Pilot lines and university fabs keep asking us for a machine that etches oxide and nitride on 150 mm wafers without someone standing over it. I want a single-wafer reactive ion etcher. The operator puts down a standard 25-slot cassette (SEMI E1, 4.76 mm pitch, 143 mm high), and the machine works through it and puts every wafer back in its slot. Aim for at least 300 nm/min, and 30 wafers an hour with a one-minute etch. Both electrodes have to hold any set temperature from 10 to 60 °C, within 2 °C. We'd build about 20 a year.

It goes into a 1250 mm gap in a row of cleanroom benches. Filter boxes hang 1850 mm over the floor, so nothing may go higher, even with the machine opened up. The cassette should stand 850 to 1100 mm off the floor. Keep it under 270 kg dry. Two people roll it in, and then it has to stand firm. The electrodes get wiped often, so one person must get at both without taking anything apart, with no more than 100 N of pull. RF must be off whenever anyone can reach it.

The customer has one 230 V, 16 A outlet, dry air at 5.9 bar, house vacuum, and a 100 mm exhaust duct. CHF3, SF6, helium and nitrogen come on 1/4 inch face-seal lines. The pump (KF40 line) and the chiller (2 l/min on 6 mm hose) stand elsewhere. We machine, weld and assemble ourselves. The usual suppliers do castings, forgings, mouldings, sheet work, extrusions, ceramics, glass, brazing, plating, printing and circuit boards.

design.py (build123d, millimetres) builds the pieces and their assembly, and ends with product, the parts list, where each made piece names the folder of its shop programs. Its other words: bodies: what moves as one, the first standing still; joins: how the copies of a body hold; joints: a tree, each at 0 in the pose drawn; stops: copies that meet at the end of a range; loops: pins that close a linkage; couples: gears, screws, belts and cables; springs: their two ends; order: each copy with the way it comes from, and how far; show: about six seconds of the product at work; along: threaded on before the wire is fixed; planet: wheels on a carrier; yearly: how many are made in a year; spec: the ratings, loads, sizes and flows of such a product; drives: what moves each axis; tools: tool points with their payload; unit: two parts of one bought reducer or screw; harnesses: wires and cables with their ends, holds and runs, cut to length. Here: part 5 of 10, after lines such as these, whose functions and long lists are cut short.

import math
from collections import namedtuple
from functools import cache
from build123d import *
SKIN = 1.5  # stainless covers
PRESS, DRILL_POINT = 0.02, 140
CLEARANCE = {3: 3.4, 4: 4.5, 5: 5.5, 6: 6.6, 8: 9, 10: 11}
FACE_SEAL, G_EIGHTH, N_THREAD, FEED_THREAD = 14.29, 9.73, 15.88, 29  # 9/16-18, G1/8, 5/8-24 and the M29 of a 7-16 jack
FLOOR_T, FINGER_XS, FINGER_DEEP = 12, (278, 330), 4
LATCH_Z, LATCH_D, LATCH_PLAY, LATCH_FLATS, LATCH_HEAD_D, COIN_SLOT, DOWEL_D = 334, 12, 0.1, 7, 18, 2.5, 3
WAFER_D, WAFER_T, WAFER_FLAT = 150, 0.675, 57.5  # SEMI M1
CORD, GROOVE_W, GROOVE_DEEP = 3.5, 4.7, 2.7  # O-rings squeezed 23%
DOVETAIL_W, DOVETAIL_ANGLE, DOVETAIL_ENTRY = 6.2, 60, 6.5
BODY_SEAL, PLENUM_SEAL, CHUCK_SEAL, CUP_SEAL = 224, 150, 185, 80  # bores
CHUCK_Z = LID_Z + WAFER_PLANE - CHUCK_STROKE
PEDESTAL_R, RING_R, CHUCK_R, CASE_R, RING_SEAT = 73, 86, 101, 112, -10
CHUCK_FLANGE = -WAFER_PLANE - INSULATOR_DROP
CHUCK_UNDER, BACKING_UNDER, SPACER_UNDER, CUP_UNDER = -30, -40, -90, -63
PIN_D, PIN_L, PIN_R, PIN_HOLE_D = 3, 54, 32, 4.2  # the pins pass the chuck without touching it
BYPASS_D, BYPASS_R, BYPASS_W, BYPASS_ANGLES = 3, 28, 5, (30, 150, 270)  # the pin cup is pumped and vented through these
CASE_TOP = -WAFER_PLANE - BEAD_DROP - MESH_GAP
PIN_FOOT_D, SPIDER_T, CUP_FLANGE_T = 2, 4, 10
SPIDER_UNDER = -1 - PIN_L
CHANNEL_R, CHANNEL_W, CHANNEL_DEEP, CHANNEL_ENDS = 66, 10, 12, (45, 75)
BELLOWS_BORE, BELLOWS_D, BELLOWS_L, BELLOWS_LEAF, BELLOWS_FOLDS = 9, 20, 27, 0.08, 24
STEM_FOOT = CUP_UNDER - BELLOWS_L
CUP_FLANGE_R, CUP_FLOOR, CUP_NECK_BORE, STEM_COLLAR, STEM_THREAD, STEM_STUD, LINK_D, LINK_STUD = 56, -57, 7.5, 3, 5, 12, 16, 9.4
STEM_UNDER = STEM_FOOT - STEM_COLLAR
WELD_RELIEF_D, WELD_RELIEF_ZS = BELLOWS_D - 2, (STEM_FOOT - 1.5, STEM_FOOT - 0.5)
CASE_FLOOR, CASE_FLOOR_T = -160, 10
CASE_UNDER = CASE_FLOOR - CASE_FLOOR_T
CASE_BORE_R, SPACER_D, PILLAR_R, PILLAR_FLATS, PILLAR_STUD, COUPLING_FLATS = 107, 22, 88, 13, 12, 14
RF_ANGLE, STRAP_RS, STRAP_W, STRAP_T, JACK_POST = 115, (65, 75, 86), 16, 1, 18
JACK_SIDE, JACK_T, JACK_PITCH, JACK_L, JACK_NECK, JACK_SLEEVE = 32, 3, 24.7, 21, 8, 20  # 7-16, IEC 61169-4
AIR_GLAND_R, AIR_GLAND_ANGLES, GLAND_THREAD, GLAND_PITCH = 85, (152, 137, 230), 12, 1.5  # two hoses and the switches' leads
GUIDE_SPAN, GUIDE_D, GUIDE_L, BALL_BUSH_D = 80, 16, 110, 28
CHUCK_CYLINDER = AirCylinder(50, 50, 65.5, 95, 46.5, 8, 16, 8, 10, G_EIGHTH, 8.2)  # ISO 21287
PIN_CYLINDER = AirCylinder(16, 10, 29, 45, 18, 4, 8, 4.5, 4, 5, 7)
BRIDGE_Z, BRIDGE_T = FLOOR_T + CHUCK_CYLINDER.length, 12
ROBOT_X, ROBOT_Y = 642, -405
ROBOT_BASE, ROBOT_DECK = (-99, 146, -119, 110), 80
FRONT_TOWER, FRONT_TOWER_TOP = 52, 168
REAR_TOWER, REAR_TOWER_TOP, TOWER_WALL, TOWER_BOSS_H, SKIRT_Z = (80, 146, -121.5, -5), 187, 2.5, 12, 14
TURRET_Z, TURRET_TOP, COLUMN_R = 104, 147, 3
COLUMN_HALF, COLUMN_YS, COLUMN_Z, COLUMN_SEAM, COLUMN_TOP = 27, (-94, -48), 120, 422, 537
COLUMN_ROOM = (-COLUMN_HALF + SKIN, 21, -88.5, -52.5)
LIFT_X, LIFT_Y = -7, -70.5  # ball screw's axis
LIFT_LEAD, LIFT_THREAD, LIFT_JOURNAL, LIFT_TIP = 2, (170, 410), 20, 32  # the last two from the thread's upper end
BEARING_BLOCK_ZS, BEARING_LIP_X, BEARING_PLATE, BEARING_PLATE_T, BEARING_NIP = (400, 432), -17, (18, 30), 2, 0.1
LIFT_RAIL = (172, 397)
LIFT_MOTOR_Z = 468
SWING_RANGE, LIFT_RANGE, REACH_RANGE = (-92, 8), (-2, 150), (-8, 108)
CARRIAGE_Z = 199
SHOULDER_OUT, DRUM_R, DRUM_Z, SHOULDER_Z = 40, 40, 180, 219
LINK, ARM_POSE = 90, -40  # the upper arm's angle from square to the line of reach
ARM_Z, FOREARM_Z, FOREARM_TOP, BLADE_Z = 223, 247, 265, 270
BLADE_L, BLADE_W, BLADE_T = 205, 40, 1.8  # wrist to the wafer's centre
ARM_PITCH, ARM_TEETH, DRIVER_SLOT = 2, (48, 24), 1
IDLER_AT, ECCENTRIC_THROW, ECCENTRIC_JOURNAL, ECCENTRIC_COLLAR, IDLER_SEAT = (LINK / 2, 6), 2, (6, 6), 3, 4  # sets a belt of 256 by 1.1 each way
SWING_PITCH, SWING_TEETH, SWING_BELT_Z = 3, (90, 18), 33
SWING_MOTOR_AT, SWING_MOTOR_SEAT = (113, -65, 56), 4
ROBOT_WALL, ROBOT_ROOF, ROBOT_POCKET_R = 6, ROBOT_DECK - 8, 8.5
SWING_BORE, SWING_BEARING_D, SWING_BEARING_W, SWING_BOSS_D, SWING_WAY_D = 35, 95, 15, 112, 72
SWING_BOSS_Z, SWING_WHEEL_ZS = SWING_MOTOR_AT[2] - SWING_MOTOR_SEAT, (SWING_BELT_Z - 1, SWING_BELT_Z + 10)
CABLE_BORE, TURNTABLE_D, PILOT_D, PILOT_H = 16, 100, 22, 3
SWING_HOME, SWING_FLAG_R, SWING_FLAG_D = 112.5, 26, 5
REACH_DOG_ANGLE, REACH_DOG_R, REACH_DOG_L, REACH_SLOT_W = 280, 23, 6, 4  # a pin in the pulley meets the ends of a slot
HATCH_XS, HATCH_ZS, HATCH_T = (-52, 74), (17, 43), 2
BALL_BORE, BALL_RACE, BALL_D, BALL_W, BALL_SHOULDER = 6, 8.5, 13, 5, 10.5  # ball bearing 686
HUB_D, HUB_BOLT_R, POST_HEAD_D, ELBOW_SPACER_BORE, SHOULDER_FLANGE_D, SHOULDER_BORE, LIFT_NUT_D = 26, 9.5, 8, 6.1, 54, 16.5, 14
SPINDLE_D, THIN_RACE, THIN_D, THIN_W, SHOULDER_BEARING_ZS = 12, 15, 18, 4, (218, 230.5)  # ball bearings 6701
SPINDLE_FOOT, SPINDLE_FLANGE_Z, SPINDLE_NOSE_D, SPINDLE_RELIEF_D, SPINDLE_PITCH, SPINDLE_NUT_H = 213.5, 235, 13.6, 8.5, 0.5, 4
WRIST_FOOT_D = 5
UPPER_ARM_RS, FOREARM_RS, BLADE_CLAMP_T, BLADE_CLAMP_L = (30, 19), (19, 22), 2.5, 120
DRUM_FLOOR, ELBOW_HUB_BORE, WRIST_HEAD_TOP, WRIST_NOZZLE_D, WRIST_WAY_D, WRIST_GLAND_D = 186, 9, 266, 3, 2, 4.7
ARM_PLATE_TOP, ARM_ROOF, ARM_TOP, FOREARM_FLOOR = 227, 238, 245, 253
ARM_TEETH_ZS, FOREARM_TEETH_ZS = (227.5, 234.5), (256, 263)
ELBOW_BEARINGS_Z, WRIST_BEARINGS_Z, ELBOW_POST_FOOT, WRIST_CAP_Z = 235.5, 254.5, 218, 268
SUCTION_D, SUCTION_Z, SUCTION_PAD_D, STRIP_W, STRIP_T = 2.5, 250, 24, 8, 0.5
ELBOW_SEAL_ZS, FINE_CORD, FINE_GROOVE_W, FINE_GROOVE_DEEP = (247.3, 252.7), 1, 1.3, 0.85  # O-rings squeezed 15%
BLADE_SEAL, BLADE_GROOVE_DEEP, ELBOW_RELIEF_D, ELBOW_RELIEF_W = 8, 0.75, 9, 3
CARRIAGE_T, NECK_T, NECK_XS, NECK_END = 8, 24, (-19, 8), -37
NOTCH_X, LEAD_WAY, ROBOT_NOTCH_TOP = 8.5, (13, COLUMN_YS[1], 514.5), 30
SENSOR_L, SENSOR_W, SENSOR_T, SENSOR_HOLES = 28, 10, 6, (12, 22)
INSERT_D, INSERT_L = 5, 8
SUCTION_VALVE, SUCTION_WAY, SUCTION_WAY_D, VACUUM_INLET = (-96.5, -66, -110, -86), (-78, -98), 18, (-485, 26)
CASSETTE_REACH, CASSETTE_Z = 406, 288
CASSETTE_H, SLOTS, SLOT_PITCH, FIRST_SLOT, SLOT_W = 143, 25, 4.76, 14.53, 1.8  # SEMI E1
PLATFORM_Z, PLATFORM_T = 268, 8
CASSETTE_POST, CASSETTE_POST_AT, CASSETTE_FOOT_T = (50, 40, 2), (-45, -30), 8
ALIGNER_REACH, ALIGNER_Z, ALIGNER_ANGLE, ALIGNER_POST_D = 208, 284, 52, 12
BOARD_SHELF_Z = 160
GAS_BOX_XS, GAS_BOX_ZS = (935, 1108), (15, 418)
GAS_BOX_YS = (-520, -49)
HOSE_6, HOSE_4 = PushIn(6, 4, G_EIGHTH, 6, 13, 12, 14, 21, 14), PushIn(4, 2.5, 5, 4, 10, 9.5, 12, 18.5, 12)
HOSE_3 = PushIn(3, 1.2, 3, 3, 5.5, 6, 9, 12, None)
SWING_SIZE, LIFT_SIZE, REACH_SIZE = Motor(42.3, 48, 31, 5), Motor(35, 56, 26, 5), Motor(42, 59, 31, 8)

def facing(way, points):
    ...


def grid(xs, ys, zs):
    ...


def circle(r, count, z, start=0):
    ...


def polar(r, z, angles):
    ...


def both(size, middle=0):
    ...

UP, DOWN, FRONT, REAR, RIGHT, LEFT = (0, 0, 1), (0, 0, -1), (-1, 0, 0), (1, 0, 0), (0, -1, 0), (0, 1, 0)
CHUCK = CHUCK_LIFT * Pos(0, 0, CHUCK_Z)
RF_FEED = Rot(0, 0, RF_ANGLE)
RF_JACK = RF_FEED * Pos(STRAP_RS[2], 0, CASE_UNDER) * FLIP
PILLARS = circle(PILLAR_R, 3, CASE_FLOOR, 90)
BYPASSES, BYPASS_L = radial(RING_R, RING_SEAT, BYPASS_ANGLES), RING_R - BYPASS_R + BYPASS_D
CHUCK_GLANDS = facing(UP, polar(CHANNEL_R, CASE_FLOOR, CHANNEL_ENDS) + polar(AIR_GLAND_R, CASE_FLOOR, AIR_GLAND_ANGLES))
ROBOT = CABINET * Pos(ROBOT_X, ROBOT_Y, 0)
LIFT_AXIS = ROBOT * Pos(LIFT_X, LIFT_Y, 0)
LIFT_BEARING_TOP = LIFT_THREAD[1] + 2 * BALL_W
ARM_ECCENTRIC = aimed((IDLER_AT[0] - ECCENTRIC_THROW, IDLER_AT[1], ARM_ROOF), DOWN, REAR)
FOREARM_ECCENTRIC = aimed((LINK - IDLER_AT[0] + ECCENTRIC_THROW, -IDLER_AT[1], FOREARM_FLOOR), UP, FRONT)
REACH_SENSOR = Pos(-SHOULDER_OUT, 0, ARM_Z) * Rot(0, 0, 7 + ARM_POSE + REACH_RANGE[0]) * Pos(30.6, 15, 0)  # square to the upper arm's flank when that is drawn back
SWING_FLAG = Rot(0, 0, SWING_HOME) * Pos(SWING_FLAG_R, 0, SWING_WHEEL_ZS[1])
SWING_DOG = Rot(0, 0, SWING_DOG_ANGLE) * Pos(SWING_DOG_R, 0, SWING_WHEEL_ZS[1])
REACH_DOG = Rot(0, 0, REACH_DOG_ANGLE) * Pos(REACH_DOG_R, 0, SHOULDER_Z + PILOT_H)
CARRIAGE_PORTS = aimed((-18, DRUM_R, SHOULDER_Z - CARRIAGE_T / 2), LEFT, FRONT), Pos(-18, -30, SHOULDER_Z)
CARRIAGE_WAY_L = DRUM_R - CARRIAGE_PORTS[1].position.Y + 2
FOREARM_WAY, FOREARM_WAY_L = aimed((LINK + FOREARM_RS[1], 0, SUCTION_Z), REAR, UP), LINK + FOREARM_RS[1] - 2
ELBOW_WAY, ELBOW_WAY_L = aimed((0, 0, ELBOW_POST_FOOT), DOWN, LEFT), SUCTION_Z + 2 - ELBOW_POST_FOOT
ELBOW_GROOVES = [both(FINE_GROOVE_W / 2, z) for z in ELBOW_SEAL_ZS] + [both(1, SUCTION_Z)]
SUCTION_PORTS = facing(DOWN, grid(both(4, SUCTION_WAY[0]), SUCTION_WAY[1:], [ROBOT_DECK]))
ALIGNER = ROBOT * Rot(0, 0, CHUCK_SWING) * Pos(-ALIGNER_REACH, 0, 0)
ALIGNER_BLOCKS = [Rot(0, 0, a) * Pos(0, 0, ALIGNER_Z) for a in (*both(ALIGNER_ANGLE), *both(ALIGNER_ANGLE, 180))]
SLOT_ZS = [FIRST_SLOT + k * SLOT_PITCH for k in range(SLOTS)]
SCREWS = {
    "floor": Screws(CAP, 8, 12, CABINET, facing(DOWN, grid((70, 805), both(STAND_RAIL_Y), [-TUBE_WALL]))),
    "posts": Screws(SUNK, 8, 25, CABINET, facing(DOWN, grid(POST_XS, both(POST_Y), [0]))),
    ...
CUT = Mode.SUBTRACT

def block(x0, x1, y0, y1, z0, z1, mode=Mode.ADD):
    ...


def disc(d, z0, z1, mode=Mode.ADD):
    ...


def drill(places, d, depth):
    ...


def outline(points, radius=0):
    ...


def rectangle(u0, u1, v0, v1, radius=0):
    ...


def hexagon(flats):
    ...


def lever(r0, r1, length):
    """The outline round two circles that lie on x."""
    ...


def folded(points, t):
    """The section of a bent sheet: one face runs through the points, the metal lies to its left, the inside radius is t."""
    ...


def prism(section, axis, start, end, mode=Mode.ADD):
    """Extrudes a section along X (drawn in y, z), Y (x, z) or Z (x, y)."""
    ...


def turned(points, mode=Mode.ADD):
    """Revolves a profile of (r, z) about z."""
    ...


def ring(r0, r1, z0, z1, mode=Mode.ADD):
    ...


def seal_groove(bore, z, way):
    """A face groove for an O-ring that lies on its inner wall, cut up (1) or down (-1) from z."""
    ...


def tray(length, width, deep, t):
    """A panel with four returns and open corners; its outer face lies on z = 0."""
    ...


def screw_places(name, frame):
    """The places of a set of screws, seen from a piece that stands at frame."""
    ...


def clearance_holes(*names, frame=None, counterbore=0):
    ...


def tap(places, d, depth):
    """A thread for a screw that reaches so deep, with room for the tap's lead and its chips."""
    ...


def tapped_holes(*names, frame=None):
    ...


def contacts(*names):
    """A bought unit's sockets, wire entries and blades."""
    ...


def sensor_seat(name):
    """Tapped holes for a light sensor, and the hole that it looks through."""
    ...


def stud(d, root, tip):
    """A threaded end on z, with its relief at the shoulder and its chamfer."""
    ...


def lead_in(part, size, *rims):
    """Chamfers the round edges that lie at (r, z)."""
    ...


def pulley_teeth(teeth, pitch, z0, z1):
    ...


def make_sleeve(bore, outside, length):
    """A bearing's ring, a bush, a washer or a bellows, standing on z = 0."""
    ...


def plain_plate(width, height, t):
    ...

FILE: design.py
# ---------------------------------------------------------------- chuck and lifts

def make_chuck():
    """Brazed to its backing plate as a blank and aged again; wafer face, seal groove, holes and threads are cut after that, and it is anodised last."""
    with BuildPart() as part:
        turned(((0, 0), (PEDESTAL_R, 0), (PEDESTAL_R, RING_SEAT), (RING_R, RING_SEAT), (RING_R, CHUCK_FLANGE), (CHUCK_R, CHUCK_FLANGE), (CHUCK_R, CHUCK_UNDER), (0, CHUCK_UNDER)))
        r, floor, mouth = (CHUCK_SEAL + CORD) / 2, CHUCK_FLANGE - GROOVE_DEEP, DOVETAIL_W / 2 - GROOVE_DEEP / math.tan(math.radians(DOVETAIL_ANGLE))
        turned(((r - mouth, CHUCK_FLANGE), (r - DOVETAIL_W / 2, floor), (r + DOVETAIL_W / 2, floor), (r + mouth, CHUCK_FLANGE)), CUT)  # a dovetail keeps the seal in
        drill(circle(r, 1, CHUCK_FLANGE, 90), DOVETAIL_ENTRY, GROOVE_DEEP)
        with BuildSketch(Plane.XY.offset(CHUCK_UNDER)):  # coolant channel
            SlotArc(CenterArc((0, 0), CHANNEL_R, CHANNEL_ENDS[1], 360 + CHANNEL_ENDS[0] - CHANNEL_ENDS[1]), CHANNEL_W)
        extrude(amount=CHANNEL_DEEP, dir=UP, mode=CUT)
        drill(circle(PIN_R, 3, 0, 90), PIN_HOLE_D, -CHUCK_UNDER)
        for angle in BYPASS_ANGLES:  # the pin cup's air leaves under the wafer ring, past the wafer
            prism(Rot(0, 0, angle) * rectangle(PEDESTAL_R + 1, CHUCK_R, *both(BYPASS_W / 2), 2), "Z", CHUCK_FLANGE, RING_SEAT, CUT)
        drill(BYPASSES, BYPASS_D, BYPASS_L)
        drill(facing(DOWN, polar(BYPASS_R, CHUCK_UNDER, BYPASS_ANGLES)), BYPASS_W, RING_SEAT + 2 - CHUCK_UNDER)
        tapped_holes("chuck spacer")
    return part.part


def make_backing_plate():
    with BuildPart() as part:
        disc(2 * CHUCK_R, BACKING_UNDER, CHUCK_UNDER)
        drill(circle(PIN_R, 3, CHUCK_UNDER, 90) + polar(BYPASS_R, CHUCK_UNDER, BYPASS_ANGLES), BYPASS_W, CHUCK_UNDER - BACKING_UNDER)
        drill(polar(CHANNEL_R, CHUCK_UNDER, CHANNEL_ENDS), G_EIGHTH, CHUCK_UNDER - BACKING_UNDER)
        clearance_holes("chuck spacer")
        tapped_holes("pin cup", "strap top")
    return part.part

def make_wafer_ring():
    """Its bevel centres the wafer, which clears it by 0.2 below and beside."""
    pocket = WAFER_D / 2 + 0.2
    with BuildPart() as part:
        turned(((PEDESTAL_R + 0.1, RING_SEAT), (RING_R, RING_SEAT), (RING_R, -3), (RING_R - 5, 2), (pocket + 1.3, 2), (pocket, 0.7), (pocket, -0.2), (PEDESTAL_R + 0.1, -0.2)))
    return part.part


def make_chuck_spacer():
    """The live chuck stands on three of these ceramic posts."""
    height = BACKING_UNDER - SPACER_UNDER
    with BuildPart() as part:
        disc(SPACER_D, 0, height)
        chamfer(part.edges().filter_by(GeomType.CIRCLE), 1)
        tap(facing(UP, [(0, 0, height)]) + facing(DOWN, [(0, 0, 0)]), 6, PILLAR_STUD)
    return part.part


def make_chuck_pillar():
    height = SPACER_UNDER - CASE_FLOOR
    with BuildPart() as part:
        prism(hexagon(PILLAR_FLATS), "Z", 0, height)
        stud(6, height, height + PILLAR_STUD)
        tapped_holes("chuck pillars", frame=CHUCK * Pos(PILLARS[0]))
    return part.part


def make_chuck_case():
    with BuildPart() as part:
        ring(CASE_BORE_R, CASE_R, CASE_UNDER - 2, CASE_TOP)
        lead_in(part, 1, (CASE_BORE_R, CASE_UNDER - 2))
        clearance_holes("case bottom")
    return part.part


def make_case_floor():
    with BuildPart() as part:
        disc(2 * CASE_BORE_R - 0.1, CASE_UNDER, CASE_FLOOR)
        drill(CHUCK_GLANDS, GLAND_THREAD, CASE_FLOOR_T)
        drill([RF_JACK], JACK_SLEEVE + 0.5, CASE_FLOOR_T)
        clearance_holes("guide shafts", "rod coupling", "pin cylinder", "chuck pillars")
        tapped_holes("case bottom", "rf jack")
    return part.part


def make_rf_jack():  # 7-16
    """Its flange lies on z = 0; the live post stands behind it in a PTFE sleeve."""
    post, r, contact = -CASE_FLOOR_T - JACK_POST, FEED_THREAD / 2, JACK_L - 8.2
    with BuildPart() as part:
        prism(rectangle(*both(JACK_SIDE / 2), *both(JACK_SIDE / 2), 3), "Z", 0, JACK_T)
        turned(((r - 1, JACK_T), (r - 1, JACK_NECK), (r, JACK_NECK), (r, JACK_L - 1), (r - 1, JACK_L), (11.25, JACK_L), (11.25, contact - 2.3),
                (9.25, contact - 2.3), (9.25, contact), (8, contact), (8, JACK_T + 1), (3.5, JACK_T + 1), (3.5, contact - 1.9), (2.5, contact - 1.9), (2.5, JACK_T)))
        disc(JACK_SLEEVE, post + 4, 0)
        disc(10, post, 0)
        disc(4, post, post + 7, CUT)
        clearance_holes("rf jack", frame=CHUCK * RF_JACK)
    return part.part


def make_rf_strap():
    """From the jack's post up to the backing plate."""
    (inner, web, outer), foot = STRAP_RS, CASE_FLOOR + JACK_POST + STRAP_T
    with BuildPart() as part:
        prism(folded(((outer + 7, foot), (web, foot), (web, BACKING_UNDER), (inner - 7, BACKING_UNDER)), STRAP_T), "Y", *both(STRAP_W / 2))
        clearance_holes("strap top", "strap foot", frame=CHUCK * RF_FEED)
    return part.part


def make_pin_cup():
    """The vacuum room of the pin spider; the bellows is welded to the lip under it."""
    flange, floor = BACKING_UNDER - CUP_FLANGE_T, CUP_UNDER + 2
    with BuildPart() as part:
        turned(((37.5, BACKING_UNDER), (CUP_FLANGE_R, BACKING_UNDER), (CUP_FLANGE_R, flange), (45, flange), (45, floor), (BELLOWS_D / 2, floor), (BELLOWS_D / 2, CUP_UNDER),
                (CUP_NECK_BORE / 2, CUP_UNDER), (CUP_NECK_BORE / 2, CUP_FLOOR), (37.5, CUP_FLOOR)))
        seal_groove(CUP_SEAL, BACKING_UNDER, -1)
        clearance_holes("pin cup")
    return part.part


def make_bellows():
    """Edge welded from pairs of stamped leaves; its end leaves are welded all round to the cup's lip and to the stem's collar."""
    return make_sleeve(BELLOWS_BORE, BELLOWS_D, BELLOWS_L)


def make_lift_pin():
    with BuildPart() as part:
        disc(PIN_D, SPIDER_T, PIN_L)
        fillet(part.edges().group_by(Axis.Z)[-1], 1)
        disc(PIN_FOOT_D + PRESS, 0, SPIDER_T)
        chamfer(part.edges().group_by(Axis.Z)[0], 0.2)
    return part.part


def make_pin_spider():
    top = SPIDER_UNDER + SPIDER_T
    with BuildPart() as part:
        disc(2 * PIN_R + 9, SPIDER_UNDER, top)
        drill(circle(PIN_R, 3, top, 90), PIN_FOOT_D, SPIDER_T)
        drill(circle(20, 3, top, 30), 16, SPIDER_T)
        clearance_holes("pin spider")
    return part.part


def make_pin_stem():
    """Its collar shuts the bellows' lower end; the groove leaves a thin lip for that weld."""
    with BuildPart() as part:
        disc(6, STEM_FOOT, SPIDER_UNDER)
        disc(BELLOWS_D, STEM_UNDER, STEM_FOOT)
        ring(WELD_RELIEF_D / 2, BELLOWS_D, *WELD_RELIEF_ZS, CUT)
        stud(STEM_THREAD, STEM_UNDER, STEM_UNDER - STEM_STUD)
        tapped_holes("pin spider")
    return part.part


PIN_ROD_TOP = CASE_FLOOR + PIN_CYLINDER.length + PIN_CYLINDER.proud
CHUCK_ROD_TOP = FLOOR_T + CHUCK_CYLINDER.length + CHUCK_CYLINDER.proud - CHUCK_Z


def make_pin_link():
    """Keeps the RF on the pins from the cylinder."""
    with BuildPart() as part:
        disc(LINK_D, PIN_ROD_TOP, STEM_UNDER)
        stud(PIN_CYLINDER.rod_thread, PIN_ROD_TOP, PIN_ROD_TOP - LINK_STUD)
        tap([(0, 0, STEM_UNDER)], STEM_THREAD, STEM_STUD)
    return part.part


def make_rod_coupling():
    with BuildPart() as part:
        prism(hexagon(COUPLING_FLATS), "Z", CHUCK_ROD_TOP, CASE_UNDER)
        stud(CHUCK_CYLINDER.rod_thread, CHUCK_ROD_TOP, CHUCK_ROD_TOP - 14)
        tapped_holes("rod coupling")
    return part.part


def make_guide_shaft():
    with BuildPart() as part:
        disc(GUIDE_D, -GUIDE_L, 0)
        chamfer(part.edges().group_by(Axis.Z)[0], 1.5)
        tapped_holes("guide shafts", frame=CHUCK * Pos(GUIDE_SPAN, 0, CASE_UNDER))
    return part.part


def make_lift_bridge():
    top = BRIDGE_Z + BRIDGE_T
    with BuildPart() as part:
        prism(rectangle(*both(GUIDE_SPAN + 30), *both(35), 10), "Z", BRIDGE_Z, top)
        drill([(0, 0, top)], 24, BRIDGE_T)
        drill(grid(both(GUIDE_SPAN), [0], [top]), BALL_BUSH_D, BRIDGE_T)
        clearance_holes("bridge")
        drill([p * Pos(0, 0, -6) for p in SCREWS["ball bushes"].places], 4, BRIDGE_T)
    return part.part


def make_ball_bush():
    with BuildPart() as part:
        disc(BALL_BUSH_D - 0.03, -31, 0)
        disc(48, 0, 6)
        disc(GUIDE_D + 0.03, -31, 6, CUT)
        drill(circle(19, 4, 6, 45), 4.5, 6)
    return part.part


# ---------------------------------------------------------------- robot

def robot_pocket(drives):
    """The hollow under the robot's deck, round the screws' bosses, and round those of the drives too."""
    x0, x1, y0, y1 = ROBOT_BASE
    x, y, _ = SWING_MOTOR_AT
    with BuildSketch() as sketch:
        add(rectangle(x0 + ROBOT_WALL, x1 - ROBOT_WALL, y0 + ROBOT_WALL, y1 - ROBOT_WALL))
        with Locations(*[p.position for p in SCREWS["robot base"].places]):
            Circle(10, mode=CUT)
        if drives:
            Circle(SWING_BOSS_D / 2, mode=CUT)
            add(rectangle(x - 28, x1, *both(28, y)), mode=CUT)
        seams = [p.position + (10, 0, 0) for p in SCREWS["robot base"].places]
        fillet([corner for corner in sketch.face().outer_wire().vertices() if Vector(corner) not in seams], ROBOT_POCKET_R)
    return sketch.sketch


def make_robot_base():
    x0, x1, y0, y1 = ROBOT_BASE
    x, y, seat = SWING_MOTOR_AT
    with BuildPart() as part:
        prism(rectangle(*ROBOT_BASE, 5), "Z", FLOOR_T, ROBOT_DECK)
        prism(robot_pocket(False), "Z", FLOOR_T, SWING_BOSS_Z, CUT)
        prism(robot_pocket(True), "Z", SWING_BOSS_Z, ROBOT_ROOF, CUT)
        disc(SWING_BEARING_D, ROBOT_DECK - SWING_BEARING_W, ROBOT_DECK, CUT)
        disc(SWING_WAY_D, FLOOR_T, ROBOT_DECK, CUT)
        prism(rectangle(*both(23, x), *both(23, y), 5.5), "Z", seat, ROBOT_DECK, CUT)
        drill([SWING_MOTOR_AT], PILOT_D + 3, SWING_MOTOR_SEAT)  # the motor shifts in its holes to tension the belt
        drill(screw_places("swing motor", ROBOT), 5.5, SWING_MOTOR_SEAT + 1)
        drill([(*SUCTION_WAY, ROBOT_DECK)], SUCTION_WAY_D, ROBOT_DECK - ROBOT_ROOF)  # ways for hoses and wires
        drill([(x + 19, -28, ROBOT_DECK)], 12, ROBOT_DECK - ROBOT_ROOF)
        block(-66, -36, y1 - ROBOT_WALL, y1, FLOOR_T, ROBOT_NOTCH_TOP, CUT)
        block(x1 - ROBOT_WALL, x1, *both(11, VACUUM_INLET[0] - ROBOT_Y - 4), FLOOR_T, ROBOT_NOTCH_TOP, CUT)
        prism(rectangle(HATCH_XS[0] + 20, HATCH_XS[1] - 22, HATCH_ZS[0] + 5, HATCH_ZS[1] - 5, 5.5), "Y", y0, y0 + ROBOT_WALL, CUT)
        clearance_holes("front tower", "rear tower", "suction valve")
        tapped_holes("robot base", "robot hatch", "swing bearing", "swing sensor", "swing stops")
        drill(SCREWS["tower skirt"].places, SCREWS["tower skirt"].d, TOWER_WALL + ROBOT_WALL)
    return part.part


def make_robot_hatch():
    with BuildPart() as part:
        prism(rectangle(*HATCH_XS, *HATCH_ZS, 2), "Y", ROBOT_BASE[2] - HATCH_T, ROBOT_BASE[2])
        clearance_holes("robot hatch")
    return part.part


def tower(points, top, screws):
    """A hollow cover on the robot's deck, with a boss for each screw."""
    prism(outline(points, 4), "Z", ROBOT_DECK, top)
    with BuildSketch() as room:
        add(outline(points, 4))
        offset(amount=-TOWER_WALL)
    prism(room.sketch, "Z", ROBOT_DECK, top - TOWER_WALL, CUT)
    with Locations(*[(p.position.X, p.position.Y, 0) for p in SCREWS[screws].places]):
        disc(14 if screws == "front tower" else 19, ROBOT_DECK, ROBOT_DECK + TOWER_BOSS_H)
        disc(INSERT_D - 0.1, ROBOT_DECK, ROBOT_DECK + INSERT_L + 1, CUT)


def make_front_tower():
    """Covers the blade's suction valve; its inner corner clears the swinging column."""
    x, y = ROBOT_BASE[0], ROBOT_BASE[2]
    with BuildPart() as part:
        tower(((x, y), (x + FRONT_TOWER, y), (x + FRONT_TOWER, y + 22), (x + 22, y + FRONT_TOWER), (x, y + FRONT_TOWER)), FRONT_TOWER_TOP, "front tower")
        clearance_holes("tower top")
    return part.part


def make_rear_tower():
    """Covers the swing motor; its right wall runs down the base's side."""
    x0, x1, y0, y1 = REAR_TOWER
    with BuildPart() as part:
        tower(((x0, y0), (x1, y0), (x1, y1), (x0, y1)), REAR_TOWER_TOP, "rear tower")
        block(x0 + 4, x1 - 4, y0, y0 + TOWER_WALL, SKIRT_Z, ROBOT_DECK)
        clearance_holes("tower skirt")
        boss = SCREWS["rear tower"].places[0].position
        block(*both(3, boss.X), y0, boss.Y - INSERT_D, ROBOT_DECK, ROBOT_DECK + TOWER_BOSS_H)  # web to the right boss
        with Locations((x0, y0 + 44, REAR_TOWER_TOP - 20)):
            with GridLocations(0, 8, 1, 8):
                Box(8, 4, 20, mode=CUT)
    return part.part


def make_insert():
    with BuildPart() as part:
        ring(2, INSERT_D / 2, -INSERT_L, 0)
    return part.part


def make_suction_valve():
    with BuildPart() as part:
        prism(rectangle(*SUCTION_VALVE, 1), "Z", ROBOT_DECK, FRONT_TOWER_TOP - 6)
        for size, mouth in zip((HOSE_3, HOSE_4), SUCTION_PORTS):
            push_in(size, [mouth])
        drill(SCREWS["suction valve"].places, 3, 17)
        drill(SCREWS["tower top"].places, 3, 8)
        contacts("suction valve")
    return part.part


def make_axis_sensor():
    with BuildPart() as part:
        prism(rectangle(0, SENSOR_L, *both(SENSOR_W / 2), 1), "Z", 0, SENSOR_T)
        drill(grid(SENSOR_HOLES, [0], [SENSOR_T]), 3.2, SENSOR_T)
    return part.part


def make_swing_bearing_outer():
    with BuildPart() as part:
        ring(33.05, SWING_BEARING_D / 2, ROBOT_DECK - SWING_BEARING_W, ROBOT_DECK)
        clearance_holes("swing bearing", counterbore=5)
    return part.part


def make_swing_bearing_inner():
    with BuildPart() as part:
        ring(SWING_BORE / 2, 33, ROBOT_DECK - SWING_BEARING_W, ROBOT_DECK)
        drill(circle(22.5, 8, ROBOT_DECK), 4, SWING_BEARING_W)
    return part.part


def make_turntable():
    low, neck = SWING_WHEEL_ZS[1] - 2, SWING_BORE - 0.02
    with BuildPart() as part:
        disc(neck, low, ROBOT_DECK)
        disc(56, ROBOT_DECK, TURRET_Z)
        disc(TURNTABLE_D, ROBOT_DECK + 2, TURRET_Z)
        disc(PILOT_D - 0.04, TURRET_Z, TURRET_Z + PILOT_H)
        disc(CABLE_BORE, low, TURRET_Z + PILOT_H, CUT)
        lead_in(part, 0.5, (neck / 2, low), (CABLE_BORE / 2, low))
        clearance_holes("turntable", counterbore=5)
        tapped_holes("swing wheel", "turret")
    return part.part


def make_swing_wheel():
    low, top = SWING_WHEEL_ZS
    with BuildPart() as part:
        pulley_teeth(SWING_TEETH[0], SWING_PITCH, low, top)
        disc(CABLE_BORE, low, top, CUT)
        disc(SWING_BORE, top - 2, top, CUT)
        lead_in(part, 1.5, (CABLE_BORE / 2, low))
        drill([SWING_FLAG, SWING_DOG], SWING_FLAG_D, top - low)
        clearance_holes("swing wheel")
    return part.part


def make_swing_pinion():
    with BuildPart() as part:
        pulley_teeth(SWING_TEETH[1], SWING_PITCH, -0.5, 9.5)
        disc(21, -1.5, -0.5)
        disc(21, 9.5, 16)
        disc(5, -1.5, 16, CUT)
        drill([p * Pos(0, 0, 1) for p in SCREWS["swing pinion"].places], 3, 10)
    return part.part


def make_turret():
    with BuildPart() as part:
        prism(rectangle(*both(COLUMN_HALF), COLUMN_YS[0], 62, COLUMN_R), "Z", TURRET_Z, TURRET_TOP)
        block(*both(COLUMN_HALF), *COLUMN_YS, COLUMN_Z, TURRET_TOP, CUT)
        disc(CABLE_BORE, TURRET_Z, TURRET_TOP, CUT)
        disc(PILOT_D, TURRET_Z, TURRET_Z + PILOT_H + 0.5, CUT)
        lead_in(part, 1.5, (CABLE_BORE / 2, TURRET_TOP))
        clearance_holes("turret", "column foot", counterbore=30)
    return part.part


def make_column():
    """A channel, open toward its covers; the ends of the notch stop the carriage."""
    x0, x1, y0, y1 = COLUMN_ROOM
    with BuildPart() as part:
        block(x0, COLUMN_HALF, *COLUMN_YS, COLUMN_Z, COLUMN_TOP)
        fillet(part.edges().filter_by(Axis.Z).group_by(Axis.X)[-1], COLUMN_R)
        block(*COLUMN_ROOM, COLUMN_Z, COLUMN_TOP, CUT)
        block(x0, NOTCH_X, y1, COLUMN_YS[1], SHOULDER_Z - NECK_T + LIFT_RANGE[0], SHOULDER_Z + LIFT_RANGE[1], CUT)
        prism(rectangle(*both(5, LEAD_WAY[0]), *both(9.5, LEAD_WAY[2]), 4.5), "Y", y1, COLUMN_YS[1], CUT)  # way for the lift motor's leads
        clearance_holes("column blocks")
        for name in ("lift rail", "lift sensors"):
            drill(SCREWS[name].places, SCREWS[name].d, 12)
    return part.part


def column_block(z0, z1):
    x0, x1, y0, y1 = COLUMN_ROOM
    block(x0, x1, y0 + 0.05, y1 - 0.05, z0, z1)
    tapped_holes("column blocks", "low column cover", "high column cover")


def make_column_foot():
    with BuildPart() as part:
        column_block(COLUMN_Z, LIFT_THREAD[0])
        drill([(LIFT_X, LIFT_Y, LIFT_THREAD[0])], BALL_D, BALL_W + 0.5)  # the screw sets this bearing's height
        drill([(LIFT_X, LIFT_Y, LIFT_THREAD[0])], BALL_SHOULDER, 12)
        tapped_holes("column foot")
    return part.part


def make_screw_bearing_block():
    """Both fixed bearings stand in one bore, on a shoulder that takes the carriage's weight; the lip takes a cover's screw."""
    (low, high), (_, x1, y0, y1) = BEARING_BLOCK_ZS, COLUMN_ROOM
    with BuildPart() as part:
        column_block(low, high)
        block(BEARING_LIP_X, x1, y0, y1, LIFT_BEARING_TOP - BEARING_NIP, high, CUT)
        with Locations((LIFT_X, LIFT_Y, 0)):
            disc(BALL_SHOULDER, low, high, CUT)
            disc(BALL_D, LIFT_THREAD[1], high, CUT)
        tapped_holes("bearing retainer", frame=ROBOT)
    return part.part


def make_bearing_retainer():
    """Nips the outer rings, which stand a little proud of their bore."""
    with BuildPart() as part:
        plain_plate(*BEARING_PLATE, BEARING_PLATE_T)
        disc(BALL_SHOULDER, 0, BEARING_PLATE_T, CUT)
        clearance_holes("bearing retainer", frame=LIFT_AXIS * Pos(0, 0, LIFT_BEARING_TOP))
    return part.part


def make_screw_collar():
    """Passes the lock nut's force through the retainer to the inner rings."""
    return make_sleeve(ELBOW_SPACER_BORE, POST_HEAD_D, BEARING_PLATE_T)


def make_lift_motor_plate():
    with BuildPart() as part:
        column_block(LIFT_MOTOR_Z - 8, LIFT_MOTOR_Z)
        drill([(LIFT_X, LIFT_Y, LIFT_MOTOR_Z)], PILOT_D, 8)
        clearance_holes("lift motor", frame=ROBOT, counterbore=4)
    return part.part


def make_column_cap():
    with BuildPart() as part:
        column_block(COLUMN_TOP - 10, COLUMN_TOP)
    return part.part


def make_low_column_cover():
    with BuildPart() as part:
        block(-COLUMN_HALF, COLUMN_ROOM[0], *COLUMN_YS, COLUMN_Z, COLUMN_SEAM - 0.5)
        clearance_holes("low column cover")
    return part.part


def make_high_column_cover():
    with BuildPart() as part:
        block(-COLUMN_HALF, COLUMN_ROOM[0], *COLUMN_YS, COLUMN_SEAM, COLUMN_TOP)
        clearance_holes("high column cover")
    return part.part


def make_lift_rail():
    x = COLUMN_ROOM[1]
    with BuildPart() as part:
        block(x - 8, x, *both(6, LIFT_Y), *LIFT_RAIL)
        for y in both(6, LIFT_Y):
            block(x - 6.5, x - 4, *both(1, y), *LIFT_RAIL, CUT)
        clearance_holes("lift rail", counterbore=5)
    return part.part


def make_lift_rail_block():
    x, zs = COLUMN_ROOM[1], both(22.7, CARRIAGE_Z)
    with BuildPart() as part:
        block(x - 13, x - 3, *both(13.5, LIFT_Y), *zs)
        block(x - 8.05, x, *both(6.05, LIFT_Y), *zs, CUT)
        for y in both(6, LIFT_Y):
            block(x - 6.45, x - 4.05, *both(0.95, y), *zs)
        drill(SCREWS["lift carriage"].places, 3, SCREWS["lift carriage"].length + 0.5)
    return part.part


def make_lift_screw():
    low, high = LIFT_THREAD
    with BuildPart() as part:
        disc(8, low, high)
        disc(BALL_BORE, low - 9, high + LIFT_JOURNAL)
        disc(4, high, high + LIFT_TIP)
        block(-2, -1.5, *both(2), high + LIFT_TIP - 8, high + LIFT_TIP, CUT)
    return part.part


def make_lock_nut():
    with BuildPart() as part:
        prism(hexagon(10), "Z", 1, 5)
        disc(POST_HEAD_D, 0, 1)
        disc(BALL_BORE, 0, 5, CUT)
    return part.part


def make_lift_nut():
    with BuildPart() as part:
        disc(27, SHOULDER_Z, SHOULDER_Z + 4)
        block(*both(14), *both(9), SHOULDER_Z, SHOULDER_Z + 4, Mode.INTERSECT)
        disc(LIFT_NUT_D - 0.02, SHOULDER_Z - 12, SHOULDER_Z)
        disc(8, SHOULDER_Z - 12, SHOULDER_Z + 4, CUT)
        clearance_holes("lift nut")
    return part.part


def make_lift_coupling():
    with BuildPart() as part:
        turned(((2, 0), (8, 0), (8, 23), (2.5, 23), (2.5, 11), (2, 11)))
        drill([p * Pos(0, 0, 1) for p in SCREWS["lift coupling"].places], 3, 8)
    return part.part


def make_lift_carriage():
    """Nut block, neck and the plate that carries the reach motor; the suction passes through the plate."""
    (x0, x1), (y0, y1), (outlet, inlet) = NECK_XS, both(15.5, LIFT_Y), CARRIAGE_PORTS
    with BuildSketch() as plate:
        Polygon((x0, y0), (x1, y0), (x1, NECK_END), (20, -24), (-12, DRUM_R), (-SHOULDER_OUT, DRUM_R), (x0, 0), align=None)
        with Locations((-SHOULDER_OUT, 0)):
            Circle(DRUM_R)
        fillet([plate.vertices().sort_by_distance((x, NECK_END))[0] for x in NECK_XS], 6.5)
    with BuildPart() as part:
        prism(plate.sketch, "Z", SHOULDER_Z - CARRIAGE_T, SHOULDER_Z)
        block(x0, x1, y0, NECK_END, SHOULDER_Z - NECK_T, SHOULDER_Z)
        block(x0, x1, y0, y1, CARRIAGE_Z - 20, SHOULDER_Z)
        with Locations(REACH_SENSOR):
            block(6, SENSOR_L, *both(SENSOR_W / 2), SHOULDER_Z - ARM_Z, 0)
        drill([(-SHOULDER_OUT, 0, SHOULDER_Z)], PILOT_D, CARRIAGE_T)
        drill([(LIFT_X, LIFT_Y, SHOULDER_Z)], LIFT_NUT_D, 40)
        drill([outlet], SUCTION_D, CARRIAGE_WAY_L)
        drill(CARRIAGE_PORTS, HOSE_3.port, HOSE_3.stud + 0.75)
        drill([inlet], SUCTION_D, 5)
        clearance_holes("lift carriage", "reach motor", frame=ROBOT)
        tapped_holes("lift nut", "reach sensor", frame=ROBOT)
        drill(screw_places("drum", ROBOT), SCREWS["drum"].d, SHOULDER_Z - DRUM_Z)
    return part.part


def make_drum():
    with BuildPart() as part:
        disc(2 * DRUM_R, DRUM_Z, SHOULDER_Z - CARRIAGE_T)
        fillet(part.edges().group_by(Axis.Z)[0], 2)
        disc(2 * DRUM_R - 6, DRUM_FLOOR, SHOULDER_Z, CUT)
        prism(rectangle(*both(22), *both(22), 4), "Z", DRUM_Z, DRUM_FLOOR, CUT)
        prism(rectangle(0, 27.5, *both(10), 4), "Z", DRUM_Z, DRUM_FLOOR, CUT)  # passes the motor's lead outlet
        clearance_holes("drum", counterbore=3)
    return part.part


def make_shoulder_pulley():
    """Stands still on the carriage and houses the shoulder's bearings; the upper arm's belt rolls round it."""
    low, top = ARM_TEETH_ZS
    with BuildPart() as part:
        pulley_teeth(ARM_TEETH[0], ARM_PITCH, low, top)
        disc(HUB_D, SHOULDER_Z, low)
        disc(SHOULDER_FLANGE_D, SHOULDER_Z, SHOULDER_Z + PILOT_H)
        disc(PILOT_D - 0.04, SHOULDER_Z - PILOT_H, SHOULDER_Z)
        disc(SHOULDER_BORE, SHOULDER_Z - PILOT_H, top, CUT)
        disc(THIN_D, SHOULDER_Z - PILOT_H, SHOULDER_BEARING_ZS[0] + THIN_W, CUT)
        disc(THIN_D, SHOULDER_BEARING_ZS[1], top, CUT)
        drill([REACH_DOG], DOWEL_D, PILOT_H)
        clearance_holes("reach motor")
    return part.part


def make_shoulder_spindle():
    """Carries the arm in two bearings, which its nut preloads with 30 N. The gearbox's shaft passes up it freely, and only turns it."""
    seat = SHOULDER_BEARING_ZS[1] + THIN_W
    with BuildPart() as part:
        disc(SPINDLE_D, SPINDLE_FOOT, ARM_TOP)
        lead_in(part, 0.4, (SPINDLE_D / 2, SPINDLE_FOOT), (SPINDLE_D / 2, ARM_TOP))
        disc(SPINDLE_NOSE_D, seat, SPINDLE_FLANGE_Z)
        disc(HUB_D, SPINDLE_FLANGE_Z, ARM_ROOF)
        disc(REACH_SIZE.shaft, SPINDLE_FOOT, ARM_TOP, CUT)
        disc(SPINDLE_RELIEF_D, SPINDLE_FOOT, SPINDLE_FLANGE_Z, CUT)
        drill(SCREWS["arm clamp"].places, CLEARANCE[4], 11)
        drill(SCREWS["shoulder spindle"].places, 3, ARM_TOP - SPINDLE_FLANGE_Z)
    return part.part


def make_spindle_nut():
    with BuildPart() as part:
        prism(hexagon(15), "Z", -SPINDLE_NUT_H, -1)
        disc(SPINDLE_NOSE_D, -1, 0)
        disc(SPINDLE_D, -SPINDLE_NUT_H, 0, CUT)
    return part.part


def make_upper_arm_plate():
    slack = math.degrees((REACH_SLOT_W - DOWEL_D) / 2 / REACH_DOG_R)
    with BuildSketch() as slot:
        SlotArc(CenterArc((0, 0), REACH_DOG_R, REACH_DOG_ANGLE - 90 - ARM_POSE - REACH_RANGE[1] + slack, REACH_RANGE[1] - REACH_RANGE[0] - 2 * slack), REACH_SLOT_W)
    with BuildPart() as part:
        prism(lever(*UPPER_ARM_RS, LINK), "Z", ARM_Z, ARM_PLATE_TOP)
        disc(32, ARM_Z, ARM_PLATE_TOP, CUT)
        prism(slot.sketch, "Z", ARM_Z, ARM_PLATE_TOP, CUT)
        with Locations((LINK, 0, 0)):
            disc(BALL_BORE, ARM_Z, ARM_PLATE_TOP, CUT)
        clearance_holes("upper arm")
    return part.part


def eccentric_seat(place, screw):
    drill([place], ECCENTRIC_JOURNAL[0], ARM_TOP - ARM_ROOF)
    with Locations(*SCREWS[screw].places):
        disc(SCREWS[screw].d, -SCREWS[screw].length - ECCENTRIC_JOURNAL[0] / 2, 0, CUT)
        disc(CLEARANCE[SCREWS[screw].d], 0, UPPER_ARM_RS[0], CUT)


def make_belt_eccentric():
    """Turned by its slot from outside the arm, it presses a ball bearing on the belt's back; a set screw holds it."""
    d, length = ECCENTRIC_JOURNAL
    with BuildPart() as part:
        disc(d - 0.04, -length, 0)
        disc(BALL_D, 0, ECCENTRIC_COLLAR)
        with Locations((ECCENTRIC_THROW, 0, 0)):
            disc(POST_HEAD_D, ECCENTRIC_COLLAR, IDLER_SEAT)
            disc(BALL_BORE - 0.03, IDLER_SEAT, IDLER_SEAT + BALL_W)
        block(*both(d), *both(DRIVER_SLOT / 2), -length, DRIVER_SLOT - length, CUT)
    return part.part


def make_upper_arm():
    with BuildPart() as part:
        prism(lever(*UPPER_ARM_RS, LINK), "Z", ARM_PLATE_TOP, ARM_TOP)
        prism(lever(18.5, HUB_D / 2 + 1, LINK), "Z", ARM_Z, ARM_ROOF, CUT)
        drill([(0, 0, ARM_TOP)], SPINDLE_D, ARM_TOP - ARM_ROOF)
        clearance_holes("shoulder spindle")
        drill([(LINK, 0, ARM_TOP)], HUB_D + 1, ARM_TOP - ARM_ROOF)
        tapped_holes("upper arm")
        eccentric_seat(ARM_ECCENTRIC, "arm eccentric")
        with Locations(*SCREWS["arm clamp"].places):  # the set screw on the shaft's flat
            disc(4, -11, 1, CUT)
            disc(CLEARANCE[4], 1, UPPER_ARM_RS[0], CUT)
    return part.part


def make_elbow_post():
    """Clamped to the upper arm with the bearings' inner rings; the suction passes up it, and out between two O-rings into the forearm."""
    shoulder, (low, top) = ELBOW_BEARINGS_Z + 2 * BALL_W, FOREARM_TEETH_ZS
    with BuildPart() as part:
        disc(BALL_BORE, ELBOW_POST_FOOT, shoulder)
        disc(POST_HEAD_D - 0.1, shoulder, low - 1)
        disc(BALL_BORE + PRESS, low - 1, top)
        lead_in(part, 0.5, (BALL_BORE / 2, ELBOW_POST_FOOT), ((BALL_BORE + PRESS) / 2, top))
        for span in ELBOW_GROOVES:
            ring(POST_HEAD_D / 2 - FINE_GROOVE_DEEP, POST_HEAD_D, *span, CUT)
        drill([ELBOW_WAY], HOSE_3.port, HOSE_3.stud + 0.75)
        drill([ELBOW_WAY], SUCTION_D, ELBOW_WAY_L)
        drill(facing(REAR, [(POST_HEAD_D / 2, 0, SUCTION_Z)]), 1.5, POST_HEAD_D / 2)
    return part.part


def make_elbow_spacer():
    with BuildPart() as part:
        ring(ELBOW_SPACER_BORE / 2, POST_HEAD_D / 2, ARM_PLATE_TOP, ELBOW_BEARINGS_Z)
    return part.part


def make_elbow_hub():
    low, top = ARM_TEETH_ZS
    with BuildPart() as part:
        pulley_teeth(ARM_TEETH[1], ARM_PITCH, low, top)
        disc(HUB_D, top, FOREARM_Z)
        disc(ELBOW_HUB_BORE, low, FOREARM_Z, CUT)
        disc(BALL_D, ELBOW_BEARINGS_Z, FOREARM_Z, CUT)
        tapped_holes("elbow hub")
    return part.part


def make_elbow_pulley():
    low, top = FOREARM_TEETH_ZS
    with BuildPart() as part:
        pulley_teeth(ARM_TEETH[1], ARM_PITCH, low, top)
        disc(18, low - 1, low)
        disc(BALL_BORE, low - 1, top, CUT)
    return part.part


def make_forearm():
    """Its spigot clamps the outer rings of the elbow's bearings; the suction passes along its floor."""
    spigot = ELBOW_BEARINGS_Z + 2 * BALL_W
    with BuildPart() as part:
        prism(lever(*FOREARM_RS, LINK), "Z", FOREARM_Z, FOREARM_TOP)
        prism(lever(14.5, 17.5, LINK), "Z", FOREARM_FLOOR, FOREARM_TOP, CUT)
        with Locations(*SCREWS["forearm"].places):  # posts between the belt's strands
            disc(7, FOREARM_FLOOR - FOREARM_TOP - SKIN, -SKIN)
        disc(BALL_D - 0.04, spigot, FOREARM_Z)
        disc(10.4, FOREARM_FLOOR, WRIST_BEARINGS_Z)
        disc(POST_HEAD_D, spigot, WRIST_BEARINGS_Z, CUT)
        disc(BALL_SHOULDER, spigot, spigot + 0.5, CUT)
        disc(ELBOW_RELIEF_D, *both(ELBOW_RELIEF_W / 2, SUCTION_Z), CUT)  # keeps the passage's edge off the O-ring on its way in
        lead_in(part, 0.5, (POST_HEAD_D / 2, WRIST_BEARINGS_Z))
        with Locations((LINK, 0, 0)):
            disc(POST_HEAD_D, FOREARM_FLOOR, WRIST_BEARINGS_Z)
            disc(WRIST_FOOT_D, FOREARM_Z, WRIST_BEARINGS_Z, CUT)
        drill([FOREARM_WAY], SUCTION_D, FOREARM_WAY_L)
        with Locations(*SCREWS["wrist post"].places):  # the set screw, put in with sealant, also shuts the passage
            disc(3, -8, 1, CUT)
            disc(CLEARANCE[3], 1, FOREARM_RS[1], CUT)
        clearance_holes("elbow hub")
        tapped_holes("forearm")
        eccentric_seat(FOREARM_ECCENTRIC, "forearm eccentric")
    return part.part


def make_forearm_cover():
    with BuildPart() as part:
        prism(lever(*FOREARM_RS, LINK), "Z", FOREARM_TOP, FOREARM_TOP + SKIN)
        drill([(LINK, 0, FOREARM_TOP + SKIN)], HUB_D + 1, SKIN)
        clearance_holes("forearm")
    return part.part

def make_wrist_post():
    """Pressed into the forearm until its head clamps the bearings' inner rings; the suction passes up it into the blade."""
    head = WRIST_BEARINGS_Z + 2 * BALL_W
    with BuildPart() as part:
        disc(WRIST_FOOT_D + PRESS, FOREARM_Z, head)
        lead_in(part, 0.3, ((WRIST_FOOT_D + PRESS) / 2, FOREARM_Z))
        disc(BALL_BORE, WRIST_BEARINGS_Z + 0.5, head)
        disc(POST_HEAD_D, head, WRIST_HEAD_TOP)
        disc(WRIST_NOZZLE_D, head, BLADE_Z + 0.5)
        disc(WRIST_WAY_D, SUCTION_Z - 1, BLADE_Z + 0.5, CUT)
        drill(facing(FRONT, [(-BALL_BORE / 2, 0, SUCTION_Z)]), 1.5, BALL_BORE / 2)
    return part.part


def make_wrist_hub():
    low, top = WRIST_BEARINGS_Z - 1, FOREARM_TEETH_ZS[1] + 0.5
    with BuildPart() as part:
        pulley_teeth(ARM_TEETH[0], ARM_PITCH, low, top)
        disc(HUB_D, top, WRIST_CAP_Z)
        disc(BALL_SHOULDER, low, WRIST_CAP_Z, CUT)
        disc(BALL_D, WRIST_BEARINGS_Z, WRIST_CAP_Z, CUT)
        tapped_holes("blade")
    return part.part


def make_wrist_cap():
    """Clamps the outer rings of the wrist's bearings; one O-ring seals on the post, one under the blade."""
    low = WRIST_BEARINGS_Z + 2 * BALL_W
    with BuildPart() as part:
        disc(HUB_D, WRIST_CAP_Z, BLADE_Z)
        disc(BALL_D - 0.04, low, WRIST_CAP_Z)
        disc(BALL_SHOULDER, low, WRIST_HEAD_TOP + 0.5, CUT)
        disc(CLEARANCE[WRIST_NOZZLE_D], low, BLADE_Z, CUT)
        disc(WRIST_GLAND_D, BLADE_Z - FINE_GROOVE_W, BLADE_Z, CUT)
        ring(BLADE_SEAL / 2, BLADE_SEAL / 2 + FINE_GROOVE_W, BLADE_Z - BLADE_GROOVE_DEEP, BLADE_Z, CUT)
        clearance_holes("blade")
    return part.part


def strip_outline(play=0):
    return rectangle(-5 - play, BLADE_L - SUCTION_PAD_D / 2 + 4, *both(STRIP_W / 2 + play), 3 + play)


def make_blade():
    """A channel under a bonded strip leads the suction to the pad."""
    top = BLADE_Z + BLADE_T
    with BuildPart() as part:
        prism(rectangle(-18, BLADE_L + 22, *both(BLADE_W / 2), 12), "Z", BLADE_Z, top)
        drill([(BLADE_L, 0, top)], SUCTION_PAD_D, STRIP_T)
        prism(strip_outline(0.05), "Z", top - STRIP_T, top, CUT)
        prism(rectangle(-3, BLADE_L + 2, *both(2.2), 1.6), "Z", top - 2 * STRIP_T, top, CUT)
        disc(CLEARANCE[WRIST_NOZZLE_D], BLADE_Z, top, CUT)
        clearance_holes("blade")
    return part.part


def make_blade_strip():
    with BuildPart() as part:
        prism(strip_outline(), "Z", BLADE_Z + BLADE_T - STRIP_T, BLADE_Z + BLADE_T)
    return part.part


def make_blade_clamp():
    """Bonded to the blade, it stiffens all of it that stays clear of the wafer."""
    with BuildPart() as part:
        prism(rectangle(-18, BLADE_CLAMP_L, *both(BLADE_W / 2), 12), "Z", BLADE_Z + BLADE_T, BLADE_Z + BLADE_T + BLADE_CLAMP_T)
        clearance_holes("blade")
    return part.part


# ---------------------------------------------------------------- cassette and aligner

def make_wafer():
    flat = math.sqrt(WAFER_D ** 2 - WAFER_FLAT ** 2) / 2
    with BuildPart() as part:
        disc(WAFER_D, 0, WAFER_T)
        block(flat, WAFER_D, *both(WAFER_D), 0, WAFER_T, CUT)
    return part.part


def make_cassette():
    """Stands on its H-bar end, open toward +x; its origin is on the wafers' axis."""
    with BuildPart() as half:
        prism(outline(((76, 69), (76, 89), (72, 89), (72, 80), (-28, 80), (-72, 53), (-112, 53), (-112, 49), (-52, 49), (-22, 69))), "Z", 0, CASSETTE_H)
        for x in (-24, 8, 42):  # ribs
            block(*both(5, x), 78, 84, 0, CASSETTE_H)
        prism(outline(((76, 0), (76, 84), (-30, 84), (-74, 53), (-74, 0))), "Z", CASSETTE_H - 4, CASSETTE_H)
        block(20, 76, 62, 66, CASSETTE_H, CASSETTE_H + 5)  # grip
        block(*both(6), 0, 70, 0, 8)  # H-bar
    with BuildSketch() as slot:
        Circle(WAFER_D / 2 + 1.2)
        Rectangle(WAFER_D, WAFER_D + 2.4, align=(Align.MIN, Align.CENTER))
    with BuildPart() as groove:
        prism(slot.sketch, "Z", *both(SLOT_W / 2))
        for x0, x1 in ((-62, -33), (-15, -1), (17, 33)):  # the slots break through between the ribs
            block(x0, x1, *both(90), *both(SLOT_W / 2))
    with BuildPart() as part:
        add(half.part)
        mirror(about=Plane.XZ)
        with Locations(*grid([0], [0], SLOT_ZS)):
            add(groove.part, mode=CUT)
    return part.part


def make_cassette_foot():
    with BuildPart() as part:
        prism(rectangle(-137, 63, -107, 50, 3), "Z", FLOOR_T, FLOOR_T + CASSETTE_FOOT_T)
        clearance_holes("cassette foot", "cassette post low")
    return part.part


def make_cassette_post():
    (x, y), (length, width, corner) = CASSETTE_POST_AT, CASSETTE_POST
    with BuildPart() as part:
        prism(rectangle(*both(length / 2, x), *both(width / 2, y), corner), "Z", FLOOR_T + CASSETTE_FOOT_T, PLATFORM_Z)
        tapped_holes("cassette post low", "cassette post high")
    return part.part


def make_cassette_platform():
    with BuildPart() as part:
        prism(rectangle(-90, 80, *both(88), 4), "Z", PLATFORM_Z, PLATFORM_Z + PLATFORM_T)
        clearance_holes("cassette post high", "locators")
        sensor_seat("cassette sensor")
    return part.part


def locator(x0, x1, half_gap):
    """A bar with a lip on each side of the cassette."""
    prism(rectangle(x0, x1, *both(90), 3), "Z", PLATFORM_Z + PLATFORM_T, CASSETTE_Z + 6)
    block(x0, x1, *both(half_gap), CASSETTE_Z, CASSETTE_Z + 6, CUT)
    tapped_holes("locators")


def make_front_locator():
    with BuildPart() as part:
        locator(-124, -58, 62)
    return part.part


def make_rear_locator():
    """Its lips stand between the cassette's last rib and its flange."""
    with BuildPart() as part:
        locator(47.5, 71.5, 80.3)
    return part.part


def make_aligner_plate():
    """Slotted toward the robot for the blade."""
    half = ((-30, 24), (32, 24), (72, 76), (72, 92), (40, 110), (-40, 110), (-74, 88))
    with BuildPart() as part:
        prism(outline(half + tuple((x, -y) for x, y in half[::-1]), 5), "Z", ALIGNER_Z - 4, ALIGNER_Z)
        clearance_holes("aligner posts high", "aligner blocks")
        sensor_seat("aligner sensor")
    return part.part


def make_aligner_post():
    length = ALIGNER_Z - 4 - BOARD_SHELF_Z
    with BuildPart() as part:
        disc(ALIGNER_POST_D, 0, length)
        tap(facing(DOWN, [(0, 0, 0)]) + facing(UP, [(0, 0, length)]), SCREWS["aligner posts low"].d, 9)
    return part.part


def make_aligner_block():
    """The wafer slides down the bevel on to the lowest step; x runs out from the station's axis."""
    seat = WAFER_D / 2 + 0.2
    with BuildPart() as part:
        prism(outline(((58, 0), (104, 0), (104, 38), (96, 38), (92, 28), (seat + 4, 28), (seat, 15), (58, 15))), "Y", *both(7))
        tapped_holes("aligner blocks", frame=ALIGNER * ALIGNER_BLOCKS[0])
    return part.part


# ---------------------------------------------------------------- gas box

def gas_box_tray(x, way, inset, deep, t):
    (y0, y1), (z0, z1) = GAS_BOX_YS, GAS_BOX_ZS
    add(Plane((x, (y0 + y1) / 2, (z0 + z1) / 2), x_dir=LEFT, z_dir=way) * tray(y1 - y0 - 2 * inset, z1 - z0 - 2 * inset, deep, t))
